Small coating shops and university labs ask us for a machine that puts thin metal films on silicon wafers in short runs.
We want a floor-standing bell-jar vacuum coater that evaporates metal from an electrically heated boat.

1. Volume and cost: 30 machines a year, at a works cost of at most €30,000 each.
2. Batch: at least six 100 mm wafers, with film thickness within ±5% over all of them.
3. Source: boats that take 200 A at up to 2 V. The operator must see the melt, and be able to keep metal off the wafers until it runs steadily.
4. Vacuum: from air to 0.1 mbar within 5 minutes, then to 1e-6 mbar. Pump oil must not reach the wafers.
5. Cleaning: a glow discharge in the chamber before coating.
6. Site services: 400 V three-phase with neutral and earth, 16 A; cooling water at up to 3 bar and 4 l/min, on G1/2 connections. There is no compressed air.
7. Loading: one person, standing on the floor, with nothing to load higher than 1,800 mm. The chamber opens under power within 15 s, and then moves clear of its base for cleaning.
8. Room: 2.7 m ceiling. Closed, the machine with its service leads stands within 1,400 x 1,200 mm. It rolls on its own wheels and weighs no more than 500 kg.
9. Power failure: an open chamber stays up, and a chamber under vacuum is cut off from its pumps.
10. Safety: source and glow supply stay dead unless the chamber is evacuated.
11. Accessories: customers own lead-throughs on 25.4 mm bolts, which need 26 mm holes in the chamber's base. Leave at least one free.

---

## Seven wafers under one small source

The boat is almost a point, so distance and tilt decide the film. A flat plate of seven wafers reaches about 165 mm from the axis. At 372 mm above the boat its rim would get (372²/(372² + 165²))² = 0.70 of the middle's film. To reach ±5% the plate would have to stand some 730 mm above the boat, with the wafers at 1,960 mm from the floor, and the brief stops at 1,800.

So the holder is a calotte: one wafer in the middle and six on petals folded down 25°. By the cosine law the film then runs from 1.00 in the middle to 0.93 at the outermost rim, about ±4%. The highest wafer lies 1,605 mm above the floor.

The ring that carries the holder is 424 mm across, and a jar of 480 mm with a 474 mm bore leaves 25 mm all round, or 9 mm while the front window's inner end passes the ring. A glass jar would show everything, but needs an implosion guard and offers nothing to weld a lifting point to. I take 304L with four windows. The front and rear ones have cover glasses, changed when they are coated. The 3 mm shell, counted as 520 mm long with a third of its domed head, buckles at about 2.6 × 193,000 × (3/480)^2.5 ÷ (520/480) = 1.4 MPa, against 0.1 MPa of air. That margin covers the window openings and a shell that is not quite round.

## Pumping without oil in the chamber

The jar holds about 105 litres. A bought 20 m³/h rotary pump moves 333 l/min, so 0.1 mbar takes 105/333 × ln(10,000) = 2.9 minutes before line losses.

For high vacuum a turbomolecular pump would be cleaner, but one of this bore with its controller would take too much of €30,000. A diffusion pump is a tube, a boiler plate and spun aluminium jets, which a general shop can make. Its 2 kW heater warms 3 l/min of water by 2,000/(0.05 × 4,190) = 9.5 K.

Oil is stopped twice. A water-cooled copper baffle sits over the pump: its 176 mm disc overlaps the 124 mm opening above by 26 mm all round. An alumina trap guards the rotary pump's line. The price is speed: 121 cm² of opening passes at most 121 × 11.6 = 1,400 l/s of air, and the pump's own speed is cut accordingly.

Valve, baffle and pump hang in one stack under the baseplate, which puts the baseplate's top at 1,144 mm. A sliding gate valve needs a housing beside the stack, at least as long as its own bore. A butterfly's disc turns within the stack, and only its drive stands out.

## No air line, and the mains may fail

Pneumatic cylinders are out. A motorised screw could lift the jar, but would need a separate guide that also lets the jar swing. One hydraulic ram lifts, guides and swivels.

The jar weighs about 452 N and hangs 436 mm from the ram, so the ram carries 197 N m. Even counted as the 32 mm core inside its 4 mm keyway, the 40 mm ram sees 61 MPa. Jar, arm and ram together weigh about 650 N. The 50 mm piston gives 0.8 × 1,963 = 1,570 N at the relief pressure.

Piston and guide bush are still 300 mm apart at full stroke, so each takes about 655 N sideways. A key holds the jar over its seat until the last 12 mm of the 650 mm stroke; then a gate in the ram frees it to swing 90°. The jar's axis moves 436 × √2 = 616 mm, more than the 520 mm at which flange and baseplate would still overlap.

A poppet valve holds the oil when the power goes. The butterfly's electric actuator shuts on its own capacitors, and springs shut the two solenoid line valves.

## Two hundred amps in, and none with the jar up

The source transformer stands low in the cabinet. Two copper posts pass the baseplate, one insulated and one earthed. The bus arms, 25 x 8 mm, carry 1 A/mm² between their holes; the posts' M12 thread cores carry 2.6 and the 70 mm² cables 2.9. A 110 mm shutter blade covers the boat until the melt is steady.

A separate transformer gives 3 kV for the glow bar. A vacuum switch in the baseplate lies in series with the front panel's switch and the contactors of both supplies, so neither depends on a gauge reading.

## Thirty cabinets a year

Thirty machines do not repay casting or pressing tools. The frame is sawn steel tube, welded as two end frames, a base and a top, which bolt together with M8 screws. Panels, desk and shelf are laser-cut and folded 1.5 mm sheet, powder-coated. The jar's head, the jets and the cold cap are spun over simple formers. Most vacuum parts are turned or milled from 304L and TIG-welded; faces that must seal true are cut after welding where distortion matters, as on the jar flange and the butterfly's seat. The baseplate is 28 mm thick, so that blind M10 holes 22.5 mm deep leave metal above them.

Rotary pump, gear pump, motors, actuator, transformers, gauges, ceramic lead-through, switchgear and castors are bought.

## Building from the frame inward

Frames and castors come first, then the baseplate with its lead-throughs. The valve is hung under it, header and trap are clamped on, and the diffusion pump comes in from the open back. Ram and piston enter the cylinder from below on the bench, so the piston seal never crosses the leak-off port. Hoist, power pack, transformers, rotary pump and electrical shelf follow, then fascias, worktops and the prewired control panel. The chamber fittings go in, the jar is lowered over the ram, and the front panel closes the cabinet.

## Check against the brief

1. Cost: not costed; the works cost has to be added up against the €30,000 before release. The diffusion pump, folded sheet and bought drives serve it.
2. Wafers: met, seven. Film: to be tested; about ±4% calculated.
3. Source: met on rating, with windows and shutter. Leads, joints and transformer take about 0.55 V at 200 A, so boats above about 1.45 V need one lug moved from the transformer's 2 V terminal to its 10 V one. Heating of the conductors is to be tested.
4. Vacuum, its timing and freedom from oil: to be tested.
5. Glow cleaning: to be tested.
6. Electricity: met, 11.1 A on the busiest phase. Water: G1/2 met; the flow of 3 l/min is to be tested. Compressed air: met, none used.
7. Height: met, 1,605 mm. Swinging clear: met, by 88 mm at the rear window. Opening time: to be tested; 650 mm at 55 mm/s gives 12 s.
8. Ceiling: met, 2,439 mm raised. Floor: met, 1,256 mm with the castors turned outward, by about 1,070 mm with the coiled supply lead. Mass: met on an estimate of 430 kg with oil. Wheels: missed on an uneven floor, where two castors can carry about 215 kg each, and they are rated at 200 kg. Castors for at least 250 kg, half of the 500 kg allowed, must replace them; their height and swing are to be checked.
9. Power failure: to be tested.
10. Dead source and glow: to be tested on each machine.
11. Free holes: met, two.

Weak spots, of which I accept only the fourth and the last:
- Emergency stop: missed, as the stop control is an ordinary push button. A latching one must be added at the desk's front edge, as its head has no room between the start buttons. The way of its wires past the variable transformer has to be worked out.
- Locking off the supply from outside: missed, as the isolator sits inside. It must move to the service panel, with a handle outside that locks off. Its place there, clear of the coiled supply lead, and the new run of the supply wires have to be worked out.
- Keeping hands off hot and live parts: missed, as the back is open below the service panel, for access and for the exhaust hose. It needs a screwed-on sheet with small vent holes and a way out for the hose. How the sheet gets past the coiled supply lead has to be worked out, and the cabinet's warmth is then to be measured.
- The overhung jar would jam the hoist at a friction a little under 0.5, so the guide bush must be kept greased.
- The swung jar reaches some 500 mm beyond the cabinet's end, with its rim at head height, about 1,790 mm, and is cleaned from below. The rim must get a soft, striped edging that clears the seal and the guide tabs.
- Long sheet edges and sawn tube ends need deburring by hand, which is extra work.

The model that follows has none of these changes yet, nor the stronger castors, and its release waits for them all.

design.py (build123d, millimetres) builds the pieces and their assembly, and ends with product, the parts list, where each made piece names the folder of its shop programs. Its other words: bodies: what moves as one, the first standing still; joins: how the copies of a body hold; joints: a tree, each at 0 in the pose drawn; stops: copies that meet at the end of a range; springs: their two ends; order: each copy with the way it comes from, and how far; show: about six seconds of the product at work; yearly: how many are made in a year; spec: the ratings, loads, sizes and flows of such a product; drives: what moves each axis; tools: tool points with their payload; harnesses: wires and cables with their ends, holds and runs, cut to length; fills: oil, gas, sand, potting or vacuum in a vessel, not drawn. Part 1 of 9:

FILE: design.py
"""Bell-jar vacuum coater with a thermal source, a diffusion pump and a hydraulic hoist.
The operator stands at +x, the services come in at -x, the control desk lies at +y."""
import math

from build123d import *


X, Y, Z = Vector(1, 0, 0), Vector(0, 1, 0), Vector(0, 0, 1)
BOTH = (-1, 1)

# ---- Cabinet
SHEET, CORNER_GAP = 1.5, 0.4
HALF_X, HALF_Y = 413, 516  # over the end skins
FRAME_Z0, FRAME_Z1 = 125, 1055
FRAME_H = FRAME_Z1 - FRAME_Z0
TUBE_W, STILE_D, STILE_WALL = 40, 30, 2
BEAM_H, BEAM_WALL = 50, 2.5
BEAM_X = HALF_X - SHEET - TUBE_W / 2
STILE_Y = HALF_Y - SHEET - STILE_D / 2
INNER_X, INNER_Y = BEAM_X - TUBE_W / 2, STILE_Y - STILE_D / 2
END_PLATE_T, GUSSET_W, GUSSET_H, GUSSET_T, GUSSET_OFF, GUSSET_TOE = 5, 88, 145, 3, 14.5, 4
BEAM_END = INNER_Y - END_PLATE_T
FRAME_BOLTS = (75, 175)  # from the outer face of a beam
BOSS_Z = [*FRAME_BOLTS, *(FRAME_H - z for z in FRAME_BOLTS)]
BOSS_D, STILE_SLEEVE_D, RIVET_NUT = 16, 10, (7, 9)
CHANNEL_W, CHANNEL_H, CHANNEL_T, CHANNEL_SLOT = 50, 25, 3, (28, 12)
FLOOR_Z = FRAME_Z0 + CHANNEL_H  # pumps and transformers stand here
SLOTS_X = [-335 + 50 * k for k in range(14)]
PUMP_RAILS, PACK_RAILS = (129, 300), (-250, -60)
PIN_Y, PIN_R, PIN_SHOULDER, PIN_H, PIN_HOLE, PIN_SHANK, PANEL_TIP = 270, 7, 2, 18, 8, 6, 11.5
BEAM_HOLES = [(-8, j * 232, BEAM_H / 2) for j in BOTH]
FASCIA_D, FASCIA_Z0, FASCIA_LIP = 36, 848, 30
FASCIA_X, FASCIA_H = HALF_X + FASCIA_D, FRAME_Z1 - FASCIA_Z0
FASCIA_ZC = FASCIA_Z0 + FASCIA_H / 2
FASCIA_SCREWS_Z = (865, 1000)
DOOR_X, DOOR_D, DOOR_Z0, DOOR_H, TONGUE_T = 455, 36, 180, 650, 3
DOOR_ZC = DOOR_Z0 + DOOR_H / 2
DOOR_TONGUE_X, DOOR_TONGUE_W, CAM_W, CAM_T, CAM_OVER, CAM_SQUARE = (-14, DOOR_X - BEAM_X - 8), 40, 18, 3, 10, 6
LOCK_Z, LOCK_D = 808, 19
RAIL_L, RAIL_W, RAIL_H, RAIL_T, RAIL_SNIPE = 690, 65, 45, 6, 27
RAIL_BOLT_X, RAIL_BOLT_Z = 246, FRAME_Z0 + TUBE_W / 2
CASTOR_X, CASTOR_Y, CASTOR_H = 296, 553, FRAME_Z0 - RAIL_T
WHEEL_D, WHEEL_W, TRAIL = 80, 26, 35
CASTORS = [(-1, -1, 205), (1, -1, 220), (-1, 1, 185), (1, 1, 250)]  # corner, and the way the wheel trails

# ---- Service panel: (y, z)
WATER_AT = [(0, 984), (0, 912)]
GAS_AT, SUPPLY_AT, GROMMET_AT = (244, 949), (97, 986), (-454, 965)
SPARE_HOLES, SPARE_D = [(-379, 986), (-379, 913)], 17
RATING_AT, RATING_W, RATING_H, RATING_T, RIVET_HOLE = (420, 947), 75, 88, 0.5, 2.1
RATING_RIVETS = [(i * (RATING_W / 2 - 4), j * (RATING_H / 2 - 4)) for i in BOTH for j in BOTH]
GROMMET_HOLE, GAS_FLAT = 54, 7
G14, G12 = 13.16, 20.96  # ISO 228 pipe threads G1/4 and G1/2
FINE = 1.5  # pitch of the bulkhead and lead-through threads
UNION_M, UNION_BACK, UNION_FRONT, UNION_FLANGE, UNION_HEX, UNION_BORE, UNION_MOUTH, UNION_PORT = 20, 18, 36, (48, 3), (28, 12), 9, (15, 16), 12
GAS_M, GAS_HEAD, GAS_WELL, GAS_SHANK, GAS_BACK, GAS_NOZZLE, GAS_BORE = 16, (24, 10), (16, 7), 14, 30, 6, 4

# ---- Worktop and desk
TOP_Z, TOP_T, TOP_X, TOP_Y0, TOP_Y1 = 1115, 48, 450, -519, 257
UNDER_TOP = TOP_Z - TOP_T
SPACER_H, SEAM, TOP_OPENING, TOP_BORE_D, TOP_BORE = UNDER_TOP - FRAME_Z1, 1.5, 500, 14, 25
WELL_GAP, WELL_R, CABLE_WAY_W, CABLE_WAY_H = 2, 6.5, 38, 26
TOP_NOTCH = (200, 278), (-98, -24)  # x and y of the way for leads at the baseplate's front
TOP_SCREW_X, TOP_SCREW_Y, DESK_BEARER_Y, LEDGE_X = 225, -496, 234, 429
TOP_SCREWS = [(i * TOP_SCREW_X, y) for i in BOTH for y in (TOP_SCREW_Y, DESK_BEARER_Y)]
CORNER_SCREWS = [(-LEDGE_X, -493), (-LEDGE_X, -443)]
TOP_PADS = {"Front worktop": [(45, -STILE_Y), (45, DESK_BEARER_Y), (LEDGE_X, 230), (LEDGE_X, -443)],
            "Rear worktop": [(-45, DESK_BEARER_Y), (-LEDGE_X, 230)], "Corner worktop": [(-45, -STILE_Y)]}
DESK_Y, DESK_W, DESK_RISE, DESK_LIP = 390, 258, 93, 32
DESK_SLOPE = math.degrees(math.atan2(DESK_RISE, 2 * TOP_X))
DESK_SCREWS = [(i * LEDGE_X, DESK_Y + j * 65) for i in BOTH for j in BOTH]
PANEL_L, PANEL_W, PANEL_D = 808, 218, 10
STRAPS_U, STRAP_W, STRAP_T, PANEL_SCREW_V = (-390, 140, 390), 16, 4, 92
# Controls: u down the slope, v across it, from the middle of the panel
KEY_AT, SELECTOR_AT, POWER_AT = (-326, 57), (80, 53), (255, 0)
METERS_AT = {"Rough gauge meter": (-222, 52), "Fine gauge meter": (-72, -48), "Ammeter": (34, -48)}
METER_W, METER_BARREL, METER_STUDS, METER_POLES, RING_NUT_H = 96, 70, 76, 24, 3
METER_DEPTH, METER_POLE_D, STUD_BOOT = 45, 6, (10, 14)
TRIMMERS_AT = [(-203, -68), (-203, -28), (-146, -40), (-146, 12), (-146, 66)]
BUTTONS_AT = {"Start button": [(-297, 30), (-297, -18)], "Stop button": [(-297, 6)], "Hoist button": [(-60, 40), (-60, 76)]}
LAMPS_AT = [(-297, 60), (372, -36), (372, 36)]
TOGGLES_AT = [(366, 0), (-10, 40), (-10, 76), (-262, -60)]  # source, off or glow; shutter; gas; the pump heater's
VARIAC_W, VARIAC_HOLES, DIAL_D, DIAL_T, POWER_TURN = 168, 146, 130, 1.5, 300
VARIAC_TERMINALS, ZERO_SWITCH = Vector(-30, -84, -70), Vector(30, 86, -60)
DIAL_TICKS, DIAL_RIM, TICK_L = 21, 3, (12, 6)
KNOB_D, KNOB_H, KNOB_BORE, KNOB_SCREW_Z, KNOB_SCREW_R, KNOB_FLUTES, FLUTE_D, FLUTE_Z, POINTER = 74, 27, (10, 20), 13, 20, (12, 70), 8, 6, (14, 28, 1.5, 0.5)

# ---- Bell jar and baseplate
JAR = Vector(0, (TOP_Y0 + TOP_Y1) / 2, 0)
JAR_R, JAR_WALL, JAR_SEAM = 240, 3, 150  # it would buckle at 14 bar
PLATE_R, PLATE_Z0, PLATE_T, PLATE_EDGE = 261, 1116, 28, 0.6
PLATE_Z = PLATE_Z0 + PLATE_T
SHELL_Z0, SHELL_Z1 = 1191, 1677
CROWN_R, KNUCKLE_R, HEAD_SKIRT = 480, 48, 9
COLLAR_R, COLLAR_H, JAR_TOP = 100, 42, 1789
COLLAR_EDGE, LID_EDGE = 0.5, 0.3  # broken edges
JAR_SEAL = (485, 5.3)
# Windows: bearings round the jar, height, outside, aperture, radius of the boss face, ring, pane and its thickness, screws (size, count, circle, first), O-ring
WINDOWS = {"Front": dict(angles=[0], z=1416, d=154, clear=100, face=264, ring=6, pane=120, t=12, m=5, n=6, pcd=138, first=0, seal=(106, 3)),
           "Rear": dict(angles=[180], z=1416, d=96, clear=52, face=257, ring=7, pane=70, t=8, m=4, n=4, pcd=83, first=45, seal=(57, 3)),
           "Low": dict(angles=[-45, 135], z=1224, d=60, clear=26, face=256, ring=5, pane=37, t=5, m=3, n=4, pcd=47, first=0, seal=(29, 2))}
CUSHION_T = 1
# The windows that see the source are kept clear by a cover glass, which is changed when it is coated
COVERED, GLASS_LEDGE, GLASS_SEAT, GLASS_T, CLIP_T, CLIP_GROOVE = ("Front", "Rear"), 3, 6, 2, 1.5, (0.8, 2.2, 3.8)  # the groove: deep, from, to
TAB_ANGLES, TAB_SCREW_Z, RIM_HOLES = (-75, 105), 1130, (-47, -41, 133, 139)
TAB_W, TAB_T, TAB_LINE = 18, 2, [(-13, 0), (24, 0), (36, 6)]
BEARER_OFF, PILLAR_X, SLEEVE_PROUD = 205, 100, 5
PILLARS = [(i * PILLAR_X, j * BEARER_OFF) for i in BOTH for j in BOTH]
BEARER_Z, BAY_HALF = FRAME_Z1 - TUBE_W / 2, BEARER_OFF - TUBE_W / 2
LACING_X, LACING_Z, LACING_W, LACING_T, LACING_SCREWS = 300, 835, 24, 2, 18
LACING_FLANGE, LACING_SLOT, LACING_PITCH, LACING_SLOTS = (-13, 9), (10, 4), 16, 20
LACING_HOLES = [Vector(i * LACING_X, -TUBE_W / 2, s * LACING_SCREWS / 2) for i in BOTH for s in BOTH]

# ---- Hoist
COLUMN = Vector(-341, -402, 0)
REACH = (JAR - COLUMN).length
ARM_ANGLE = math.degrees(math.atan2((JAR - COLUMN).Y, (JAR - COLUMN).X))
STROKE, SWING = 650, 90
RAM_D, CYLINDER_D, BORE, STOP_TUBE = 40, 57, 50, (48, 42)
FOOT_Z1, PISTON_Z0, PISTON_H, OIL_PORT_Z, LEAK_PORT_Z = 204, 230, 40, 186, 945
RAM_Z0 = PISTON_Z0 + PISTON_H
PISTON_SEAL, PISTON_SEAL_Z, RAM_JOURNAL = (43, 4), 8, (24, 28)
FOOT_SEAL = (43.5, 4)  # at rest, so it is squeezed harder than the piston's
KEEPER_DOWN, KEEPER_R, KEEPER_WELL, KEEPER_GROOVE = 14, 18, 11, (19, 6)  # the screw that keeps the piston on the ram
FOOT_W, FOOT_L, SPIGOT_H, OIL_WAY, LEAK_THREAD = 60, 72, 20, (8, 42), (10, 1)
HOIST_PLATE_X, HOIST_PLATE_Y, HOIST_PLATE_T = (-66, 76), (-74, 80), 10
GUIDE_X, GUIDE_HALF, GUIDE_Z0, GUIDE_Z1 = (-64, 66), 64, FRAME_Z1 + HOIST_PLATE_T, 1231
GUIDE_FEET = [(x, j * 36) for x in (-22, 45) for j in BOTH]
GUIDE_CLAMPS = [(i * 38, z) for i in BOTH for z in (1104, 1219)]
CLAMP_WELL = (14, 30)  # diameter, and its floor from the split
BUSH_D, BUSH_Z0, BUSH_Z1 = 50, 1100, 1226
BUSH_BORE, BUSH_RELIEF, LAND_Z0 = RAM_D + 0.1, RAM_D + 1, 1187
NIPPLE_Z, NIPPLE_L, GREASE_GROOVE = 1203, 3.5, (42, 3)  # behind the cover
GUIDE_GAP, GUIDE_LIP, GUIDE_EDGE = 0.5, 44, 1.5
GUIDE_RELIEF = (51, 20)  # for the boring head to run out in
WIPER_D, WIPER_H, WIPER_DOWN = 45, 4, 4
KEY_W, KEY_ZC, KEY_H, TONGUE_W, TONGUE_H, KEYWAY_X = 20, 1164, 66, 10, 30, 16
TONGUE_LEAD = (2, 5)  # across and along: it leads a jar that is 6 degrees off into line
GATE_LEAD, GATE_STEP = 12, 15  # the key can leave its keyway for the gate only in the last 12 of the stroke
KEY_DOWELS = [(44, KEY_ZC + j * 20) for j in BOTH]
DOWEL_SLOT, DOWEL_SEAT = (10, 8), 21  # the lower dowel places the key; the upper lies in upright slots, and only keeps it from turning
BUSH_SLOT, KEY_SLOT = (TONGUE_H + TONGUE_W + 1, TONGUE_W + 0.2), (KEY_H + KEY_W + 1, KEY_W)
SENSOR_Z, SENSOR_NOSE, SENSOR_THREAD, SENSOR_BORE, SENSOR_WAY = 1176, 4, (12, 1), 17, (20, 18, 15)  # the way for its lead: wide, deep, past the sensor
SENSOR_LEAD = Vector(0, -8, 32)
SENSOR_HOLE_X, SENSOR_HOLE = COLUMN.X - BUSH_D / 2 + SENSOR_NOSE - SENSOR_LEAD.Z, 12
COVER_T, COVER_Z0 = 4, 1123
COVER_SCREWS = [(j * 52.5, z) for j in BOTH for z in (1134, 1220)]
SLEEVE_D, SLEEVE_Z0, SLEEVE_BUSH = 48, 1293, (44, 30)
ARM_W, ARM_T, ARM_L, ARM_Z0, ARM_NOSE_Z, ARM_Z1, ARM_TOP_T = 58, 3, 192, 1508, 1551, 1633, 10
ARM_IN, ARM_UNDER, ARM_KNEE = ARM_W - 2 * ARM_T, ARM_Z1 - ARM_TOP_T, 8
ARM_SLOPE = math.degrees(math.atan2(ARM_NOSE_Z - ARM_Z0, ARM_L - ARM_KNEE))
PIVOT_D, PIVOT_TAP = 14, 18
DOWEL_R, DOWEL_D, DOWEL_L, DOWEL_IN = 14, 8, 28, 19  # 250 N on the jar puts 3.9 kN on each of two dowels
ARM_DOWELS, RAM_DOWELS = ([Vector(i * DOWEL_R, 0).rotate(Axis.Z, a) for i in BOTH] for a in (0, ARM_ANGLE))
RAM_Z1 = ARM_UNDER
HANGER_X, HANGER_GAP, JAR_LUG_W, JAR_LUG_H, JAR_LUG_TAP = 168, 2, 30, 60, 24
BALL_R, BALL_NECK, BALL_SEAT, BALL_HOLE = 16, 16, 30, 18
BALL_Z = BALL_R * math.sqrt(2) - BALL_SEAT / 2  # its centre, over the arm
PAD_T, PAD_Z, PAD_ANGLE, BAND_Z, BAND_ANGLE = 3, (1546, 1646), 24, (1287, 1337), 86
STAY_D, STAY_Z1, STAY_T, STAY_DROP = 74, 1323, 3, 20
STAY_NECK, STAY_SPLAY, STAY_WING, TILT_AT, TILT_DOWN, COLLAR_SCREW_Z = 92, 40, 204, 180, 13, 1310
TILT_SEAT_W, TILT_SEAT_Z, TILT_GROOVE, TILT_REACH = 16, (-7, 6), (6.2, 5), 11  # the groove: wide and deep; its floor from the outside of the wing
KEY_RING, TAG_LOOP, TAG_W, TAG_L, TAG_EYE, TAG_HOLE, KEY_DROP = (25, 1.5), (11, 1), 54, 105, 10, 5, 78  # the front panel's key hangs on a tilt screw
STRING_EYES = [(Vector(0, -1, 0), 2), (Vector(0, 4 - KEY_DROP, 3.6), 4.3)]  # middle and bore, round the ring and round the key's bow

# ---- Hydraulic power pack
TANK_X, TANK_W, TANK_Y, TANK_Z0, TANK_H, TANK_T = -260, 220, (-278, 75), 172, 78, 2
DIVIDER_Y, DECK_Z, DECK_T = -83, TANK_Z0 + TANK_H, 6
DIP_PIPES, DIP_D, DIP_H, DIP_TAP, DIP_HOLE, DIP_HOLE_Z = [(-170, -13), (-315, -20), (-348, -47)], 20, 23, 10, 7, 8
TANK_PASSAGE, TANK_VENT = (60, 20), (8, 67)
TANK_DRAIN, DRAIN_BOSS = Vector(-330, 40), (24, 10, 12)
PACK_FEET = [(x, y) for x in (SLOTS_X[0], SLOTS_X[3]) for y in PACK_RAILS]
# IEC 60072 frame 71, foot and B14 face
MOTOR_H, MOTOR_A, MOTOR_B, MOTOR_C, MOTOR_PCD, MOTOR_SPIGOT, MOTOR_FACE, MOTOR_SHAFT = 71, 112, 90, 45, 85, 70, 105, 14
MOTOR = Vector(-290, -104, DECK_Z + MOTOR_H)
MOTOR_GLAND, MOTOR_PAD = Vector(40, -96, 82), Vector(-68, -22, -8)
MOTOR_FEET = [(i * MOTOR_A / 2, -MOTOR_C - k * MOTOR_B) for i in BOTH for k in (0, 1)]
BELL_L, BELL_BORE, GEAR_PUMP_L, GEAR_PUMP_PCD, GEAR_PUMP_SHAFT, GEAR_PORT = 64, 48, 68, 60, 12, 27
BELL_D, BELL_FLANGE, BELL_WINDOW = 72, 8, (44, 24, 33)
TEE, TEE_ARM = Vector(0, 90, 12), 23  # of the relief valve, from the pump's port

# ---- Pumping stack
ISO200 = dict(d=285, t=16, recess=213, pcd=260, n=12, m=10)  # ISO 1609, bolted
ISO100 = dict(d=165, t=12, recess=102, deep=4.5, pcd=145, n=8, m=8)
KF_D, KF_RECESS, KF_TUBE, KF_BORE, KF_LEG = 40, 26.2, 28, 24, 50  # ISO 2861, DN25
WEB = 3.9  # of a centring ring
WELD_PLAY = 0.1
STACK_R, PUMP_WALL, FLANGE_SOCKET = 115, 5, 6  # in mild steel the wall runs 44 K over the water at most where the jets land, and 30 K at its cut-out
VALVE_H, SEAT_R, BARREL_TOP, SPOOL_WALL, BAFFLE_H = 270, 100, 25, 5, 40
VALVE_Z1 = PLATE_Z0 - WEB
VALVE_Z0 = VALVE_Z1 - VALVE_H
DISC_Z, PORT_Z = VALVE_Z0 + SEAT_R, VALVE_Z0 + 150
BAFFLE_Z = VALVE_Z0 - WEB - BAFFLE_H / 2
BAFFLE_TUBE, BAFFLE_D, BAFFLE_T, ORIFICE, BAFFLE_DISC = (8, 320), 244, 3, (212.6, 124), 176
STEM_STEPS = [(20, 42), (16, 82), (8.9, 85)]  # diameter, and its end under the water tube
COLD_CAP = (44, 58, 52)  # radius at the top and at the rim, depth
PUMP_Z1 = VALVE_Z0 - 2 * WEB - BAFFLE_H
SPINDLE_D, SPINDLE_SQUARE, BOSS_SEAT, VALVE_BOSS_D, ACTUATOR_R, ACTUATOR_PCD = 14, 11, 108, 34, 165, 50  # ISO 5211 F05
VALVE_BUSH, BLIND_DEPTH, SPINDLE_SEALS, DISC_SCREW_X = (18, 16), 20, (131, 142), 50
LEAD_IN_ANGLE, LEAD_IN_L = 20, 2  # ISO 3601-2, for the spindle's O-rings
DISC_FACES, DISC_WELL, DISC_SEAL, DISC_SEAL_Z, SPINDLE_SEAL = (-20, 11), (80, 19), (191.7, 4.9), -12.5, (10.8, 2)
DISC_GROOVE_W = 5.5  # close and deep, so that the ring can't roll out: 83% full
STUB_L, PORT_R, ADMIT_NOZZLE = 52, 160, Vector(0, -32, 32)
VENT_FILTER_D, VENT_FILTER_L = 50, 66
PORTS = {"roughing": 0, "gas": 90, "fine gauge": 150, "rough gauge": 210, "air": 270}
BOILER_Z, BOILER_T, HEATER_T, HEATER_PCD, BOILER_BOSS, BOILER_TAP = 345, 16, 22, 110, (20, 10), 14
SKIRT_R, SKIRT_T, SKIRT_Z0, SKIRT_Z1, SKIRT_RING_R = 124, 2, 290, 398, 136
COIL_D, COIL_Z0, COIL_PITCH, COIL_TURNS, COIL_TAIL = 8, 485, 50, 5, 70
DRAIN_ANGLE, DRAIN_Z, DRAIN_R, DRAIN_D, DRAIN_SLOT, DRAIN_THREAD = 115, 353, 192, 14, 20, 13
DRAIN_HEAD, DRAIN_FLATS, FILLER_R, FILLER_H, FILLER_TUBE = (24, 17), 21, 160, (3, 44), (12, 5.5)
TERMINAL_ANGLE, TERMINAL_Z, PUMP_EARTH, CUT_OUT_TAP = 155, 335, (172, 312), 7
HEATER_SPACER_H, HEATER_COVER_T, LEAD_NOTCH = 15, 1, (50, 24)
JET_PITCH, JET_PLENUM, JET_NECK = 68, 8, 17  # each cap stands over its chimney, and its neck reaches down round it
JETS = [(75 - 25 * k, 572 + JET_PITCH * k) for k in range(3)]  # radius and top of each chimney
JET_THROATS = (2, 2, 1.5)  # ring gaps between chimney and neck: 955, 641 and 243 mm2
JET_LIPS = [(19, 16), (20, 15), (20, 13)]  # out from the chimney, and down from the neck: the jets land at 532, 583 and 640, within the coil
BELL_R, BELL_H = 104, (36, 50)  # the lowest chimney's foot covers the heater; the oil round it seals 4.5 mbar
JET_T, JET_HOLE, JET_SPACER_D = 1.5, 8.2, 15
RISER_HOLES = [(25, 10, 104), (22, 6, 60), (11, 6, 28)]  # in each chimney's top, 2.3 times the throats that they feed or more: size, count, circle
EJECTOR, OIL_HOLE, OIL_HOLES = (12, 8), 4, 8
FORE_D, FORE_WALL, FORE_Z, RISER_Z = 50, 2, 432, (396, 585)
FORE_BAFFLES, FORE_CHORD, FORE_ROD = (470, 505, 540), 6, 6
FORE_GAUGE_Z = 562  # the gauge that permits the heater lies between the oil baffles and the backing valve
FORE_COIL_Z0, FORE_COIL_PITCH, FORE_COIL_TURNS, FORE_COIL_TAIL = 470, 14, 5, 30
BARB_BODY, BARB_SOCKET, BARB_L, BARB_NECK, BARB_BEAD, BARB_BORE = 12, 8, 23, (8.4, 20), (9.6, 6), 6  # neck and bead: across, and from the tip
HOSE_END_D = BARB_NECK[0] + 4
CUT_OUT_Z, BOILER_CUT_OUT = COIL_Z0 + 2 * COIL_PITCH, Vector(0, -103)
VALVE_X = PORT_R + WEB + KF_LEG
CAP_T = 6
BACKING_FACE = RISER_Z[1] - CAP_T / 2 + STUB_L
BELLOWS_L, BELLOWS_D, BELLOWS_CUFF, BELLOWS_WAVES = 80, 35, 16, 12
BELLOWS_FACE = BACKING_FACE + WEB + BELLOWS_L
BACKING_Z = BELLOWS_FACE + WEB + KF_LEG
HEADER_LEG, HEADER_Z, TRAP_IN_Z, HOSE_Z = 70, (730, 1030), 762, 900
HEADER = Vector(VALVE_X, JAR.Y + KF_LEG + WEB + HEADER_LEG, 0)
BLOCK, VALVE_ROOM, POPPET_SEAT, POPPET_T, POPPET_LIFT, BONNET_HOLES = 60, 40, -16, 6, 8, 48
POPPET_SEAL, BONNET_SEAL, VALVE_SPRING = (27, 2.5), (44, 2.5), dict(wire=2.5, outer=28, active_coils=5, free_length=59)

# ---- Rotary pump, on its rails beside its starter; it roughs the jar to 0.07 mbar within 5 minutes
ROTARY_FEET = [(x, y) for x in (SLOTS_X[1], SLOTS_X[7]) for y in PUMP_RAILS]
MOUNT_H, UNIT_FOOT_T = 30, 6
ROTARY = Vector(SLOTS_X[4], sum(PUMP_RAILS) / 2, FLOOR_Z + MOUNT_H)
ROTARY_INLET, ROTARY_EXHAUST, ROTARY_GLAND = Vector(-30, -55, 245), Vector(-100, 30, 231), Vector(125, 54, 196)
FILTER_D, FILTER_L, FILTER_OUTLET = 80, 150, Vector(-70, 0, 125)

# ---- Foreline trap: beads of activated alumina between two screens keep the rotary pump's oil out of the jar
# It hangs lid down, so that the charge drops out below; its heights count down from the closed end
TRAP = Vector(VALVE_X, (ROTARY + ROTARY_INLET).Y, 924)
TRAP_D, TRAP_WALL, TRAP_L, TRAP_FLOOR_T = 90, 5, 196, 4  # the stubs end within the wall, and let the charge pass
TRAP_BORE, TRAP_LEG = TRAP_D - 2 * TRAP_WALL, TRAP.Y - HEADER.Y - HEADER_LEG - WEB
TRAP_PORTS = [(TRAP.Z - TRAP_IN_Z, Y), (TRAP.Z - HOSE_Z, -X)]
TRAP_FLANGE, TRAP_PCD, TRAP_SEAL, TRAP_LID_T, TRAP_BOSS, TRAP_TAP = (124, 14), 110, (90, 3), 8, (20, 8), 10
TRAP_TOP = TRAP_L + TRAP_FLANGE[1] - FLANGE_SOCKET
SCREENS_Z, SCREEN_SLOT, SCREEN_PITCH, SCREEN_RIM, SCREEN_PLAY = (46, 140), 3, 6, 4, 0.5
CHARGE_H, CHARGE_GAP, CHARGE_GAPS = 92, 12, [(6, 32), (12, 62)]

# ---- Header and trap hang from a plate bearer by one bracket, whose wide holes and slots take up the frame's tolerance
PIPE_LUG_L, PIPE_LUG_H, PIPE_LUG_T, PIPE_LUG_Z = 32, 50, 6, 890
PIPE_LUG_HOLES = [(20, j * 13) for j in BOTH]
PIPE_LUGS = [(HEADER.Y + FORE_D / 2, 1), (TRAP.Y - TRAP_D / 2, -1)]  # root, and the way along y
PIPE_BRACKET = Vector(VALVE_X + PIPE_LUG_T / 2, JAR.Y + BEARER_OFF, FRAME_Z1 - TUBE_W)
PIPE_BRACKET_T, PIPE_BRACKET_FOOT, PIPE_BRACKET_NECK, PIPE_BRACKET_RIM, PIPE_BRACKET_HOLE, PIPE_BRACKET_SLOT = 5, 62, 40, 13, 7.5, 13
PIPE_BRACKET_SLOTS, HEAVY_WASHER_T = (-26, -48), 2
PIPE_BRACKET_HOLES = [Vector(0, y + way * u - PIPE_BRACKET.Y, PIPE_LUG_Z + v - PIPE_BRACKET.Z) for y, way in PIPE_LUGS for u, v in PIPE_LUG_HOLES]

# ---- Chamber fittings, heights over the baseplate
HOLE_D, HOLE_R = 26, 185  # baseplate holes for 25.4 bolts
SOURCE_POSTS, GLOW_POST, SHUTTER_HOLE, MONITOR_HOLE, SWITCH_HOLE, BLANKS = (-10, 10), 225, 45, 165, -45, (135, 195)
LEAD_HEAD_D, LEAD_BOLT_D, LEAD_M, LEAD_L, LEAD_PLAIN, LEAD_SEAL, POST_SEAL = 42, 25.4, 24, 48, 23, (30, 3), (17, 2.5)
LEAD_FLATS, LEAD_RIM, POST_FLATS, POST_FLATS_Z = 36, 4, 17, (24, 40)  # for the spanner that holds a lead-through while its nuts are tightened
INSULATOR_T, POST_H, POST_L, BUS_W, BUS_T, BUS_END, BOAT_T = 8, 80, 104, 25, 8, 14, 0.2
BUS_X, BUS_Y = (HOLE_R * f(math.radians(SOURCE_POSTS[1])) for f in (math.cos, math.sin))
CLAMP_D, CLAMP_T = 22, 5
BNC_L, PLUG_AT, PLUG_BOOT_Z = 14, (-250, -466, 363), (20, 65)
POST_M, POST_THREAD, POST_COLLAR, POST_TAP, VENT, LUG_T = 12, 70, (30, 16), 16, 2, 3
RETURN_AT, PLATE_EARTH_AT = (225, 210), (165, 105)  # radius and bearing, under the baseplate
GUARD_H, GUARD_R, GUARD_POSTS, GUARD_TUBE = 55, 118, (60, 180, 300), (12, 7)
SHUTTER_H, SHUTTER_D, SHUTTER_SWING, SHUTTER_SHAFT, SHUTTER_FLATS, SHUTTER_SEAL = 130, 110, 45, 10, 8, (7.6, 1.5)
SHUTTER_SEALS, SHUTTER_SCREW_Y, BRACKET_X, BRACKET_W, BRACKET_H, BRACKET_T, BLADE_W, BLADE_T, BLADE_TAP = (-42, -34), 18, (-22, 32), 50, 50, 2.5, 36, 3, 12
GLOW_H, GLOW_R, GLOW_W, GLOW_T, GLOW_ARC, STEM_D, SHIELD_H, SHIELD_W, SHIELD_T = 200, 165, 20, 6, 42, 16, 230, 60, 2.5
LEAD_HEAD_H, CERAMIC_H, GLOW_PIN_L, DARK_TUBE, DARK_THREAD, DARK_GAP, VACUUM_SWITCH_L = 10, 60, 10, (26, 20), (22, 10), 3, 26
WORK_H, WORK_R, WORK_BORE, WORK_POSTS, WORK_T, WORK_PILLAR, WORK_TAP = 400, 200, 332, (90, 210, 330), 4, 12, 14
WAFER_D, WAFER_RING_D, HOLDER_T = 100, 110, 3
PETAL_D, PETAL_NECK, PETAL_FOLD, PETAL_L, PETAL_TILT = 112, 40, 62, 126, 25

# ---- Electrics
SHELF_Y, SHELF_W, SHELF_L, SHELF_Z0, SHELF_H = 355, 250, 816, 700, 20
SHELF_Z = SHELF_Z0 + SHELF_H
KNEE, KNEE_W, KNEE_T, KNEE_HOLES = 180, 34, 2, (40, 140)
STARTER_SCREWS_Z, STARTER_T = (365, 485), 4
STARTER = Vector(-310, INNER_Y - STARTER_T, 408)
STARTER_FIXING, STARTER_LID = 52, 63  # its screws, and its cover's, from the middle
STILE_HOLES_Z = [*STARTER_SCREWS_Z, *(SHELF_Z0 - h for h in KNEE_HOLES)]
SWITCH_SCREWS_Z = (STILE_HOLES_Z[1], STILE_HOLES_Z[3])
DIN_L, DIN_H, DIN_SCREW = 196, 7.5, 80  # IEC 60715 rail, 35 x 7.5
DIN_RAILS, DIN_Y = (-335, -195, -62, 60), 330  # all but the first
LOOMS_X = (-398, -268, -120, -3, 160)  # where wires leave the duct
DUCT_X, DUCT_Y, DUCT_W, DUCT_H, DUCT_T, DUCT_SLOT, DUCT_SCREWS = (-406, 194), 462, 25, 60, 1.5, (8, 20), (-340, -90, 130)
DUCT_END_W, DUCT_END_H, DUCT_END_SCREW = 16, 63, 7
# Units on the rails: width, length, height at the terminals and over all, ways at each side
DIN_UNITS = {"Isolator": (48, 68, 45, 70, 4), "Fuse holder": (26, 80, 36, 68, 1), "Control fuse holder": (26, 80, 36, 68, 1), "Source fuse holder": (26, 80, 36, 68, 1),
             "Earth terminal": (24, 48, 32, 40, 3), "Motor breaker": (45, 88, 44, 72, 3), "Contactor": (45, 58, 42, 57, 5), "Main contactor": (45, 58, 42, 57, 5)}
ENTRY_DOWN = 14
SUPPLY_W, SUPPLY_L, SUPPLY_H, SUPPLY_ROW, SUPPLY_PITCH = 40, 124, 117, 50, 8
BOARD, BOARD_L, BOARD_W, BOARD_T, BOARD_R, STANDOFF_H = Vector(250, 350, 0), 230, 160, 1.6, 2, 10
BOARD_HOLES = [(i * (BOARD_L / 2 - 6), j * (BOARD_W / 2 - 22)) for i in (-1, 0, 1) for j in BOTH]
# The board's sockets: middle, and the net on each pin. No two have the same number of ways
SOCKETS = {
    "J1": ((-85, 71), "SUPPLY 0V ON HOIST HEAT SOURCE GLOW MAIN ZERO POWER 0V".split()),  # control supply, starter, contactors
    "J2": ((-30, 71), "+24V ARMED RUN ON S_VENT S_ROUGH S_FINE AIR UP DOWN SAFE POWER S_SOURCE S_GLOW S_SHUTTER GAS VAC S_HEAT ZERO 0V".split()),  # switches and lamps
    "J3": ((35, 71), "REF 0V SET_JAR SET_BACKING SET_FINE M_ROUGH M_FINE".split()),  # trip points and meters
    "J4": ((68, -71), "SHUTTER_A SHUTTER_B ROUGH 0V BACK 0V AIR 0V VAC SHUT SHUT SAFE WATER WALL WALL COOL".split()),  # front of the bay
    "J5": ((-68, -71), "GAS 0V OPEN +24V 0V CLOSED ON S_HEAT WATER ON TOP 0V DOWN 0V".split()),  # rear of the bay, and hoist
    "J6": ((0, -71), "+24V P_JAR 0V +24V P_BACKING 0V FINE_OK P_FINE 0V".split()),  # gauges
}
OUTLETS = {"desk": "FEED N WIPER PE", "glow": "HT N PE", "source": "LT N PE", "heater": "HEATER N PE", "hoist": "U V W PE", "starter": "2L1 2L2 2L3 PE", "coil": "ON 0V"}
STRIP_WAYS, STRIP_PITCH, STRIP_W, STRIP_H, STRIP_ROW = len(" ".join(OUTLETS.values()).split()), 6.2, 56, 32, 16
STRIP_X = [(k + 0.5 - STRIP_WAYS / 2) * STRIP_PITCH for k in range(STRIP_WAYS)]
BRIDGE_ROWS, BRIDGE_PIN = {"N": -4, "PE": 4}, (2.5, 10)
MOUNT_W, MOUNT_TOP, STUD_FLANGE, RING_T = 19, 5, 1, 1
STARTER_GLANDS = [(20, 84, 19), (-10, 84, 19), (-22, -84, 19)]
TRANSFORMER_X, TRANSFORMER_PITCH = SLOTS_X[11], 100
LT_RAILS = (COLUMN.Y, PACK_RAILS[0])
LT_CORE, HT_CORE, COIL_PROUD = (190, 72, 225), (150, 56, 175), 40  # cores: width, stack, height
LT_POLES, HT_POLES, POLE_H, POLE_TAP = (-38, 0, 38, -76), (28,), 40, 22  # 2 V, common, 10 V, 30 V; the earthed end of the 3 kV winding
HT_GLAND = Vector(HT_CORE[1] / 2 + 14, -14, HT_CORE[2] + 11)


# ================================================================ Features
ADD, CUT, KEEP = Mode.ADD, Mode.SUBTRACT, Mode.INTERSECT
ON_BASE = (Align.CENTER, Align.CENTER, Align.MIN)
ORIGIN = [(0, 0, 0)]
PITCH = {3: 0.5, 4: 0.7, 5: 0.8, 6: 1, 8: 1.25, 10: 1.5, 12: 1.75, G14: 1.337, G12: 1.814}
CLEAR = {3: 3.4, 4: 4.5, 5: 5.5, 6: 6.6, 8: 9, 10: 11, 12: 13}


def aim(at, way=Z, x=None):
    """A place whose z points along way; on an upright face its y points up."""
    way = Vector(way).normalized()
    if x is None:
        x = X if abs(way.Z) > 0.999 else Z.cross(way)
    return Plane(origin=at, x_dir=x, z_dir=way).location


def polar(r, angle, z=0):
    return Vector(r * math.cos(math.radians(angle)), r * math.sin(math.radians(angle)), z)


def circle_of(n, pcd, z=0, first=None):
    """A bolt circle; the holes straddle the axes unless the first is given."""
    return [polar(pcd / 2, (180 / n if first is None else first) + 360 * k / n, z) for k in range(n)]


def corners(dx, dy, z=0):
    return [Vector(i * dx / 2, j * dy / 2, z) for i in BOTH for j in BOTH]


def outline(points, plane=Plane.XY, r=0):
    with BuildSketch(plane) as sketch:
        Polygon(*points, align=None)
        if r:
            fillet(sketch.vertices(), r)
    return sketch.sketch


def bent(points, t, plane=Plane.XY, r=None):
    """Section of a sheet that lies to the left of the line through points, with inside radius r (one thickness)."""
    r, line = r or t, [Vector(*p) for p in points]
    ways = [(b - a).normalized() for a, b in zip(line, line[1:])]
    lefts = [Z.cross(w) for w in ways]
    other = [p + (a + b) * (t / (1 + a.dot(b))) for p, a, b in zip(line, lefts[:1] + lefts, lefts + lefts[-1:])]
    with BuildSketch(plane) as sketch:
        Polygon(*[(p.X, p.Y) for p in line + other[::-1]], align=None)
        for k in range(1, len(line) - 1):
            inner, outer = (other[k], line[k]) if ways[k - 1].cross(ways[k]).Z > 0 else (line[k], other[k])
            fillet(sketch.vertices().sort_by_distance(inner)[0], r)
            fillet(sketch.vertices().sort_by_distance(outer)[0], r + t)
    return sketch.sketch


def block(xs, ys, zs, mode=ADD, r=0):
    """A box; each size is (from, to), or a width about 0. r rounds the upright edges."""
    (x0, x1), (y0, y1), (z0, z1) = (sorted(s) if isinstance(s, tuple) else (-s / 2, s / 2) for s in (xs, ys, zs))
    extrude(outline([(x0, y0), (x1, y0), (x1, y1), (x0, y1)], Plane.XY.offset(z0), r), z1 - z0, dir=Z, mode=mode)


def rod(d, length, places=ORIGIN, way=Z, mode=ADD):
    with Locations(*[aim(p, way) for p in places]):
        Cylinder(d / 2, length, align=ON_BASE, mode=mode)


def hexagon(flats, length, at=(0, 0, 0), way=Z, mode=ADD):
    with BuildSketch(Plane(aim(at, way))) as sketch:
        RegularPolygon(flats / 2, 6, major_radius=False)
    extrude(sketch.sketch, length, dir=way, mode=mode)


def two_flats(across, zs):
    for j in BOTH:
        block(2 * across, (j * across / 2, j * across), zs, CUT)


def drill(d, depth, places=ORIGIN, way=Z):
    rod(d, depth, places, way, CUT)


def core_size(m, pitch=None):
    """The stock drill that goes before a tap."""
    core = m - (pitch or PITCH[m])
    return round(core + 0.01, 1) if core < 13 else round(2 * core) / 2


def tap(m, depth, places=ORIGIN, way=Z, pitch=None):
    """Blind tapped holes; the core hole runs three pitches further."""
    drill(m, depth, places, way)
    drill(core_size(m, pitch), depth + 3 * (pitch or PITCH[m]), places, way)


def relief_size(m, pitch):
    return round(m - 1.5 * pitch, 1)


def thread_relief(m, pitch, z, into):
    """DIN 76 groove for a thread to run out in, from its shoulder at z. into: 1 if the thread lies above."""
    ring(m + 1, relief_size(m, pitch), (z, z + into * 2 * pitch), CUT)


def countersink(m, depth, places, way):
    """Clearance holes for ISO 10642 screws."""
    drill(CLEAR[m], depth, places, way)
    with Locations(*[aim(p, way) for p in places]):
        Cone(1.12 * m, 0.5 * m, 0.62 * m, align=ON_BASE, mode=CUT)


def slot(length, width, depth, places, way=Z, along=X):
    with BuildSketch(*[Plane(aim(p, way, along)) for p in places]) as sketch:
        SlotOverall(length, width)
    extrude(sketch.sketch, depth, dir=way, mode=CUT)


def turn(profile, place=Location(), mode=ADD):
    """Revolves (r, z) points about the z axis of place."""
    plane = Plane(place)
    revolve(outline(profile, Plane(place * Plane.XZ.location)), Axis(plane.origin, plane.z_dir), mode=mode)


def ring(outer, inner, zs, mode=ADD):
    turn([(inner / 2, zs[0]), (outer / 2, zs[0]), (outer / 2, zs[1]), (inner / 2, zs[1])], mode=mode)


def sector(radii, zs, angles, mode=ADD):
    section = [(radii[0], zs[0]), (radii[1], zs[0]), (radii[1], zs[1]), (radii[0], zs[1])]
    revolve(outline(section, Plane(Rot(Z=angles[0]) * Plane.XZ.location)), Axis.Z, angles[1] - angles[0], mode=mode)


def groove_section(seal, z, into):
    """For an O-ring (bore, cord) in the face at z: 25% squeeze, 78% full. into: 1 if the metal lies above."""
    bore, cord = seal
    return [(bore / 2, z), (bore / 2 + 1.35 * cord, z), (bore / 2 + 1.35 * cord, z + into * 0.75 * cord), (bore / 2, z + into * 0.75 * cord)]


def face_groove(seal, z, into):
    turn(groove_section(seal, z, into), mode=CUT)


def dovetail(seal):
    """Section of a groove that keeps its O-ring in a downward face at z = 0 when that lifts off its seat."""
    bore, cord = seal
    flank = [(0.43, 0), (0.75, 0.6), (0.75, 0.7), (0.68, 0.77)]
    return [((bore + cord) / 2 + s * u * cord, v * cord) for s in (1, -1) for u, v in flank[::s]]


def seal_step(seal, undercut=0):
    """The metal stop in a downward face at z = 0, round which an O-ring is stretched and squeezed by 25%; an undercut keeps the ring on."""
    bore, cord = seal
    return [(bore / 2 + undercut, 0), (bore / 2 - undercut, 0.75 * cord)]


def seated(seal, z, into):
    """Where the O-ring lies in that groove."""
    return Pos(0, 0, z + into * 0.375 * seal[1])


def shaft_groove(seal, z):
    bore, cord = seal
    ring(bore + 3 * cord, bore, (z - 0.65 * cord, z + 0.65 * cord), CUT)


def box_tube(w, h, wall, length, plane):
    """Hollow section from the plane onward."""
    with BuildSketch(plane) as section:
        RectangleRounded(w, h, wall + 1)
        RectangleRounded(w - 2 * wall, h - 2 * wall, 1, mode=CUT)
    extrude(section.sketch, length)


def tray(length, width, depth, lip=0, t=SHEET):
    """A sheet with its face on z = 0 and four sides folded up; lip returns the two short sides inward."""
    a, b = length / 2, width / 2
    ends = [(-a, depth), (-a, 0), (a, 0), (a, depth)]
    extrude(bent([(lip - a, depth), *ends, (a - lip, depth)] if lip else ends, t, Plane.XZ), b - 2 * t, both=True)
    extrude(bent([(-b, depth), (-b, 0), (b, 0), (b, depth)], t, Plane.YZ), a - 2 * t, both=True)
    for s in BOTH:  # the sides run on to close the corners
        block(length, (s * b, s * (b - t)), (2 * t, depth))
        block((s * a, s * (a - t)), width - 2 * t - 2 * CORNER_GAP, (2 * t, depth - 2 * t * bool(lip)))


def kf_flange(length, place=Location()):
    """KF25 flange with its face at place, and its tube running back from there."""
    r, tube, bore, recess = KF_D / 2, (KF_TUBE - WELD_PLAY) / 2, KF_BORE / 2, KF_RECESS / 2
    back = 3 + (r - tube) * math.tan(math.radians(15))
    turn([(recess, 0), (r, 0), (r, -3), (tube, -back), (tube, -length), (bore, -length), (bore, -2.5), (recess, -2.5)], place)


def gland(mouth, way):
    """The cable gland of a bought unit, which stands 14 out of its wall."""
    hexagon(19, 5, Vector(mouth) - way * 15, way)
    rod(17, 14, [mouth], -way)


def plain_ring(outer, inner, length):
    """A bush, spacer, washer or length of tube that stands on z = 0."""
    with BuildPart() as part:
        ring(outer, inner, (0, length))
    return part.part


def chamfered(outer, inner, zs, edge=0.5, mouth=0.3):
    """A turned ring with its edges broken."""
    a, b, (z0, z1) = inner / 2, outer / 2, zs
    turn([(a, z0 + mouth), (a + mouth, z0), (b - edge, z0), (b, z0 + edge), (b, z1 - edge), (b - edge, z1), (a + mouth, z1), (a, z1 - mouth)])


def spacer(outer, inner, length):
    with BuildPart() as part:
        chamfered(outer, inner, (0, length))
    return part.part


# ================================================================ Standard parts
FLATS = {3: 5.5, 4: 7, 5: 8, 6: 10, 8: 13, 10: 16, 12: 18, 16: 24, 20: 30, 24: 36}
CAP_HEAD = {3: (5.5, 2.5), 4: (7, 3), 5: (8.5, 4), 6: (10, 5), 8: (13, 6), 10: (16, 8)}  # across, key
PAN_HEAD = {3: (5.6, 2.4), 4: (8, 3.1), 5: (9.5, 3.7)}
HEX_HEAD = {6: 4, 8: 5.3, 10: 6.4, 12: 7.5}
SMALL_KEY = {3: 2, 4: 2.5, 5: 3, 6: 4, 8: 5, 10: 6}
NUT_H = {4: 3.2, 5: 4.7, 6: 5.2, 8: 6.8, 10: 8.4, 12: 10.8}
WASHER = {5: (5.3, 10, 1), 6: (6.4, 12, 1.6), 8: (8.4, 16, 1.6), 10: (10.5, 20, 2), 12: (13, 24, 2.5), 16: (17, 30, 3)}
SEALING_WASHER = (16, 10.2, 1.5)
CLINCH = {4: (5.4, 7.9, 2), 5: (6.4, 8.7, 2), 6: (8.7, 11, 4)}  # shank, body, height
STANDOFF = {3: 4.2, 5: 7.1}  # barrel

def standard(name):
    """A screw, nut, washer, pin, rivet, pad or O-ring by its catalogue name."""
    kind, size = name.split()
    m, length = ([float(v) for v in size.lstrip("M").split("x")] + [0])[:2]
    r = m / 2
    with BuildPart() as part:
        if kind in ("ISO4762", "ISO4017", "ISO7045", "ISO7380", "ISO10642", "ISO4026", "ROD"):
            tip = min(0.12 * m, 0.6)
            turn([(0, 0), (r, 0), (r, tip - length), (r - tip, -length), (0, -length)])
        if kind == "ISO4762":
            head, key = CAP_HEAD[m]
            turn([(0, 0), (head / 2, 0), (head / 2, 0.9 * m), (0.45 * head, m), (0, m)])
            hexagon(key, 0.55 * m, (0, 0, m), -Z, CUT)
        elif kind == "ISO4017":
            hexagon(FLATS[m], HEX_HEAD[m])
        elif kind == "ISO7045":
            head, high = PAN_HEAD[m]
            turn([(0, 0), (head / 2, 0), (head / 2, 0.45 * high), (0.3 * head, high), (0, high)])
            block(0.5 * head, 0.2 * m, (0.4 * high, high), CUT)
            block(0.2 * m, 0.5 * head, (0.4 * high, high), CUT)
        elif kind == "ISO7380":
            turn([(0, 0), (0.875 * m, 0), (0.875 * m, 0.1 * m), (0.7 * m, 0.36 * m), (0.4 * m, 0.55 * m), (0, 0.55 * m)])
            hexagon(SMALL_KEY[m], 0.35 * m, (0, 0, 0.55 * m), -Z, CUT)
        elif kind == "ISO10642":
            turn([(0, 0), (1.12 * m, 0), (r, -0.62 * m), (0, -0.62 * m)])
            hexagon(SMALL_KEY[m], 0.44 * m, way=-Z, mode=CUT)
        elif kind == "ISO4026":
            hexagon(r, r, way=-Z, mode=CUT)
        elif kind in ("ISO4032", "ISO4035"):
            hexagon(FLATS[m], NUT_H[m] if kind == "ISO4032" else r)
            drill(m, m)
        elif kind == "ISO7089":
            ring(WASHER[m][1], WASHER[m][0], (0, WASHER[m][2]))
        elif kind == "CLINCH":
            ring(CLINCH[m][1], m, (0, CLINCH[m][2]))
            ring(CLINCH[m][0], m, (-0.9, 0))
        elif kind == "STANDOFF":
            ring(STANDOFF[m], m, (0, length))
        elif kind == "ISO2338":
            rod(m, length)
            chamfer(part.edges().filter_by(GeomType.CIRCLE), 0.1 * m)
        elif kind == "RIVET":
            head = [(r, 0), (0.87 * m, 0), (0.6 * m, 0.42 * m), (0, 0.6 * m)]
            turn(head[::-1] + [(a, -length - b) for a, b in head])
        elif kind == "FOOT":
            rod(m, length, way=-Z)
        elif kind == "ORING":
            Torus((m + length) / 2, length / 2)
    return part.part


# ================================================================ Cabinet
def make_end_stile():
    """Corner upright of an end frame; its inner face is at -y."""
    with BuildPart() as part:
        box_tube(TUBE_W, STILE_D, STILE_WALL, FRAME_H, Plane.XY)
        drill(BOSS_D, STILE_WALL, [(0, -STILE_D / 2, z) for z in BOSS_Z], Y)
        drill(RIVET_NUT[0], STILE_WALL, [(0, -STILE_D / 2, z - FRAME_Z0) for z in STILE_HOLES_Z], Y)
        drill(STILE_SLEEVE_D, TUBE_W, [(-TUBE_W / 2, 0, z - FRAME_Z0) for z in FASCIA_SCREWS_Z], X)
    return part.part


def make_stile_boss():
    # Tapped M8, plug-welded flush in the stile
    return spacer(BOSS_D - 0.1, 8, STILE_D - STILE_WALL)


def make_stile_sleeve():
    # Keeps a fascia's screw from crushing the stile
    return spacer(STILE_SLEEVE_D - 0.1, CLEAR[6], TUBE_W)


def make_end_sill():
    with BuildPart() as part:
        box_tube(STILE_D, TUBE_W, STILE_WALL, 2 * INNER_X, Plane.YZ.offset(-INNER_X))
        for d, depth in ((CLEAR[10], STILE_D), (BOSS_D, STILE_WALL)):
            drill(d, depth, [(i * RAIL_BOLT_X, -STILE_D / 2, 0) for i in BOTH], Y)
    return part.part


def make_sill_sleeve():
    # Keeps the bolt from crushing the sill
    return spacer(BOSS_D - 0.1, CLEAR[10], STILE_D - STILE_WALL)


def make_end_head():
    with BuildPart() as part:
        box_tube(STILE_D, TUBE_W, STILE_WALL, 2 * INNER_X, Plane.YZ.offset(-INNER_X))
        drill(CLEAR[5], STILE_WALL, [(i * TOP_SCREW_X, -TOP_SCREW_Y - STILE_Y, TUBE_W / 2) for i in BOTH], -Z)
    return part.part


def make_end_skin():
    """Wraps round both stiles; its outer face is y = 0."""
    depth = HALF_Y - INNER_Y
    with BuildPart() as part:
        extrude(bent([(HALF_X, -depth), (HALF_X, 0), (-HALF_X, 0), (-HALF_X, -depth)], SHEET), FRAME_H, dir=Z)
        drill(CLEAR[10], SHEET, [(i * RAIL_BOLT_X, 0, RAIL_BOLT_Z - FRAME_Z0) for i in BOTH], -Y)
        drill(CLEAR[6], 2 * HALF_X, [(-HALF_X, STILE_Y - HALF_Y, z - FRAME_Z0) for z in FASCIA_SCREWS_Z], X)
    return part.part


def make_base_beam():
    with BuildPart() as part:
        box_tube(TUBE_W, BEAM_H, BEAM_WALL, 2 * BEAM_END, Plane.XZ.offset(-BEAM_END))
        drill(PIN_HOLE, BEAM_WALL, [(0, j * PIN_Y, BEAM_H / 2) for j in BOTH] + BEAM_HOLES, -Z)
    return part.part


def make_top_beam():
    with BuildPart() as part:
        box_tube(TUBE_W, BEAM_H, BEAM_WALL, 2 * BEAM_END, Plane.XZ.offset(-BEAM_END))
        drill(SENSOR_HOLE, BEAM_H, [(SENSOR_HOLE_X + BEAM_X, COLUMN.Y, -BEAM_H / 2)])  # for the top sensor's lead
    return part.part


def make_rivet_nut():
    return plain_ring(RIVET_NUT[0], 5, RIVET_NUT[1])


def make_lead_sleeve():
    return plain_ring(SENSOR_HOLE - 0.1, SENSOR_HOLE - 3, BEAM_H + HOIST_PLATE_T)


def make_beam_end_plate():
    with BuildPart() as part:
        block(TUBE_W, (0, END_PLATE_T), (0, BEAM_H + GUSSET_H))
        drill(CLEAR[8], END_PLATE_T, [(0, 0, z) for z in FRAME_BOLTS], Y)
    return part.part


def make_gusset():
    with BuildPart() as part:
        extrude(outline([(0, 0), (0, GUSSET_H), (-GUSSET_TOE, GUSSET_H), (-GUSSET_W, GUSSET_TOE), (-GUSSET_W, 0)], Plane.YZ), GUSSET_T / 2, both=True)
    return part.part


def make_slotted_channel():
    half = CHANNEL_W / 2
    with BuildPart() as part:
        extrude(bent([(half, -CHANNEL_H), (half, 0), (-half, 0), (-half, -CHANNEL_H)], CHANNEL_T, Plane.YZ), INNER_X, both=True)
        slot(*CHANNEL_SLOT, CHANNEL_T, [(x, 0, 0) for x in SLOTS_X], -Z)
    return part.part


def make_panel_pin():
    shank = PIN_HOLE / 2 - 0.05
    with BuildPart() as part:
        turn([(0, -PIN_SHANK), (shank - 0.5, -PIN_SHANK), (shank, 0.5 - PIN_SHANK), (shank, 0), (PIN_R, 0), (PIN_R, PIN_SHOULDER), (4, PIN_SHOULDER),
              (2.6, PIN_H - 1), (1.6, PIN_H), (0, PIN_H)])
    return part.part


def make_plate_bearer():
    with BuildPart() as part:
        box_tube(TUBE_W, TUBE_W, BEAM_WALL, 2 * INNER_X, Plane.YZ.offset(-INNER_X))
        for d, depth in ((CLEAR[10], TUBE_W), (BOSS_D, BEAM_WALL)):
            drill(d, depth, [(i * PILLAR_X, 0, -TUBE_W / 2) for i in BOTH])
        drill(RIVET_NUT[0], BEAM_WALL, LACING_HOLES, Y)
        drill(RIVET_NUT[0], BEAM_WALL, [(PIPE_BRACKET.X + x, 0, -TUBE_W / 2) for x in PIPE_BRACKET_SLOTS])
    return part.part


def make_lacing_bar():
    """Hangs between the plate bearers, and takes the weight of the hoses and the source cables off their ends."""
    (back, tip), top, middle = LACING_FLANGE, TUBE_W / 2 - 2, LACING_Z - BEARER_Z
    low = middle - LACING_W / 2
    with BuildPart() as part:
        extrude(bent([(tip, BAY_HALF), (back, BAY_HALF), (back, -BAY_HALF), (tip, -BAY_HALF)], LACING_T, Plane.XY.offset(low)), top - low, dir=Z)
        with BuildSketch(Plane.YZ.offset(back)), Locations((0, top)):
            RectangleRounded(2 * (BAY_HALF - LACING_W), 2 * (top - low - LACING_W), 10)
        extrude(amount=LACING_T, mode=CUT)
        slot(*LACING_SLOT, LACING_T, [(back, (k + 0.5 - LACING_SLOTS / 2) * LACING_PITCH, middle) for k in range(LACING_SLOTS)], X, Z)
        drill(CLEAR[5], 2 * BAY_HALF, [(0, -BAY_HALF, s * LACING_SCREWS / 2) for s in BOTH], Y)
    return part.part


def make_bearer_sleeve():
    # Keeps the bolt from crushing the bearer, and stands proud of its fillet weld
    return spacer(BOSS_D - 0.1, CLEAR[10], TUBE_W - BEAM_WALL + SLEEVE_PROUD)


def make_worktop_bearer():
    with BuildPart() as part:
        box_tube(TUBE_W, TUBE_W, BEAM_WALL, 2 * INNER_X, Plane.YZ.offset(-INNER_X))
        drill(CLEAR[5], BEAM_WALL, [(i * TOP_SCREW_X, 0, TUBE_W / 2) for i in BOTH], -Z)
    return part.part


def make_hoist_plate():
    """Bridges the rear beam and a bearer; origin on the ram's axis."""
    with BuildPart() as part:
        block(HOIST_PLATE_X, HOIST_PLATE_Y, (0, HOIST_PLATE_T), r=5)
        drill(CYLINDER_D + 1, HOIST_PLATE_T)
        drill(CLEAR[8], HOIST_PLATE_T, GUIDE_FEET)
        drill(SENSOR_HOLE, HOIST_PLATE_T, [(SENSOR_HOLE_X - COLUMN.X, 0)])
    return part.part


def make_castor_rail():
    # Angle along the x axis, folded from plate, as the mill is too short to cut the corners of a rolled one
    with BuildPart() as part:
        extrude(bent([(0, RAIL_H), (0, 0), (RAIL_W, 0)], RAIL_T, Plane.YZ, 8), RAIL_L / 2, both=True)
        chamfer(part.edges().filter_by(Axis.Z).group_by(Axis.Y)[-1], RAIL_SNIPE)
        drill(CLEAR[10], RAIL_T, [(i * RAIL_BOLT_X, 0, RAIL_BOLT_Z - CASTOR_H) for i in BOTH], Y)
        drill(CLEAR[12], RAIL_T, [(i * CASTOR_X, CASTOR_Y - HALF_Y, 0) for i in BOTH])
    return part.part
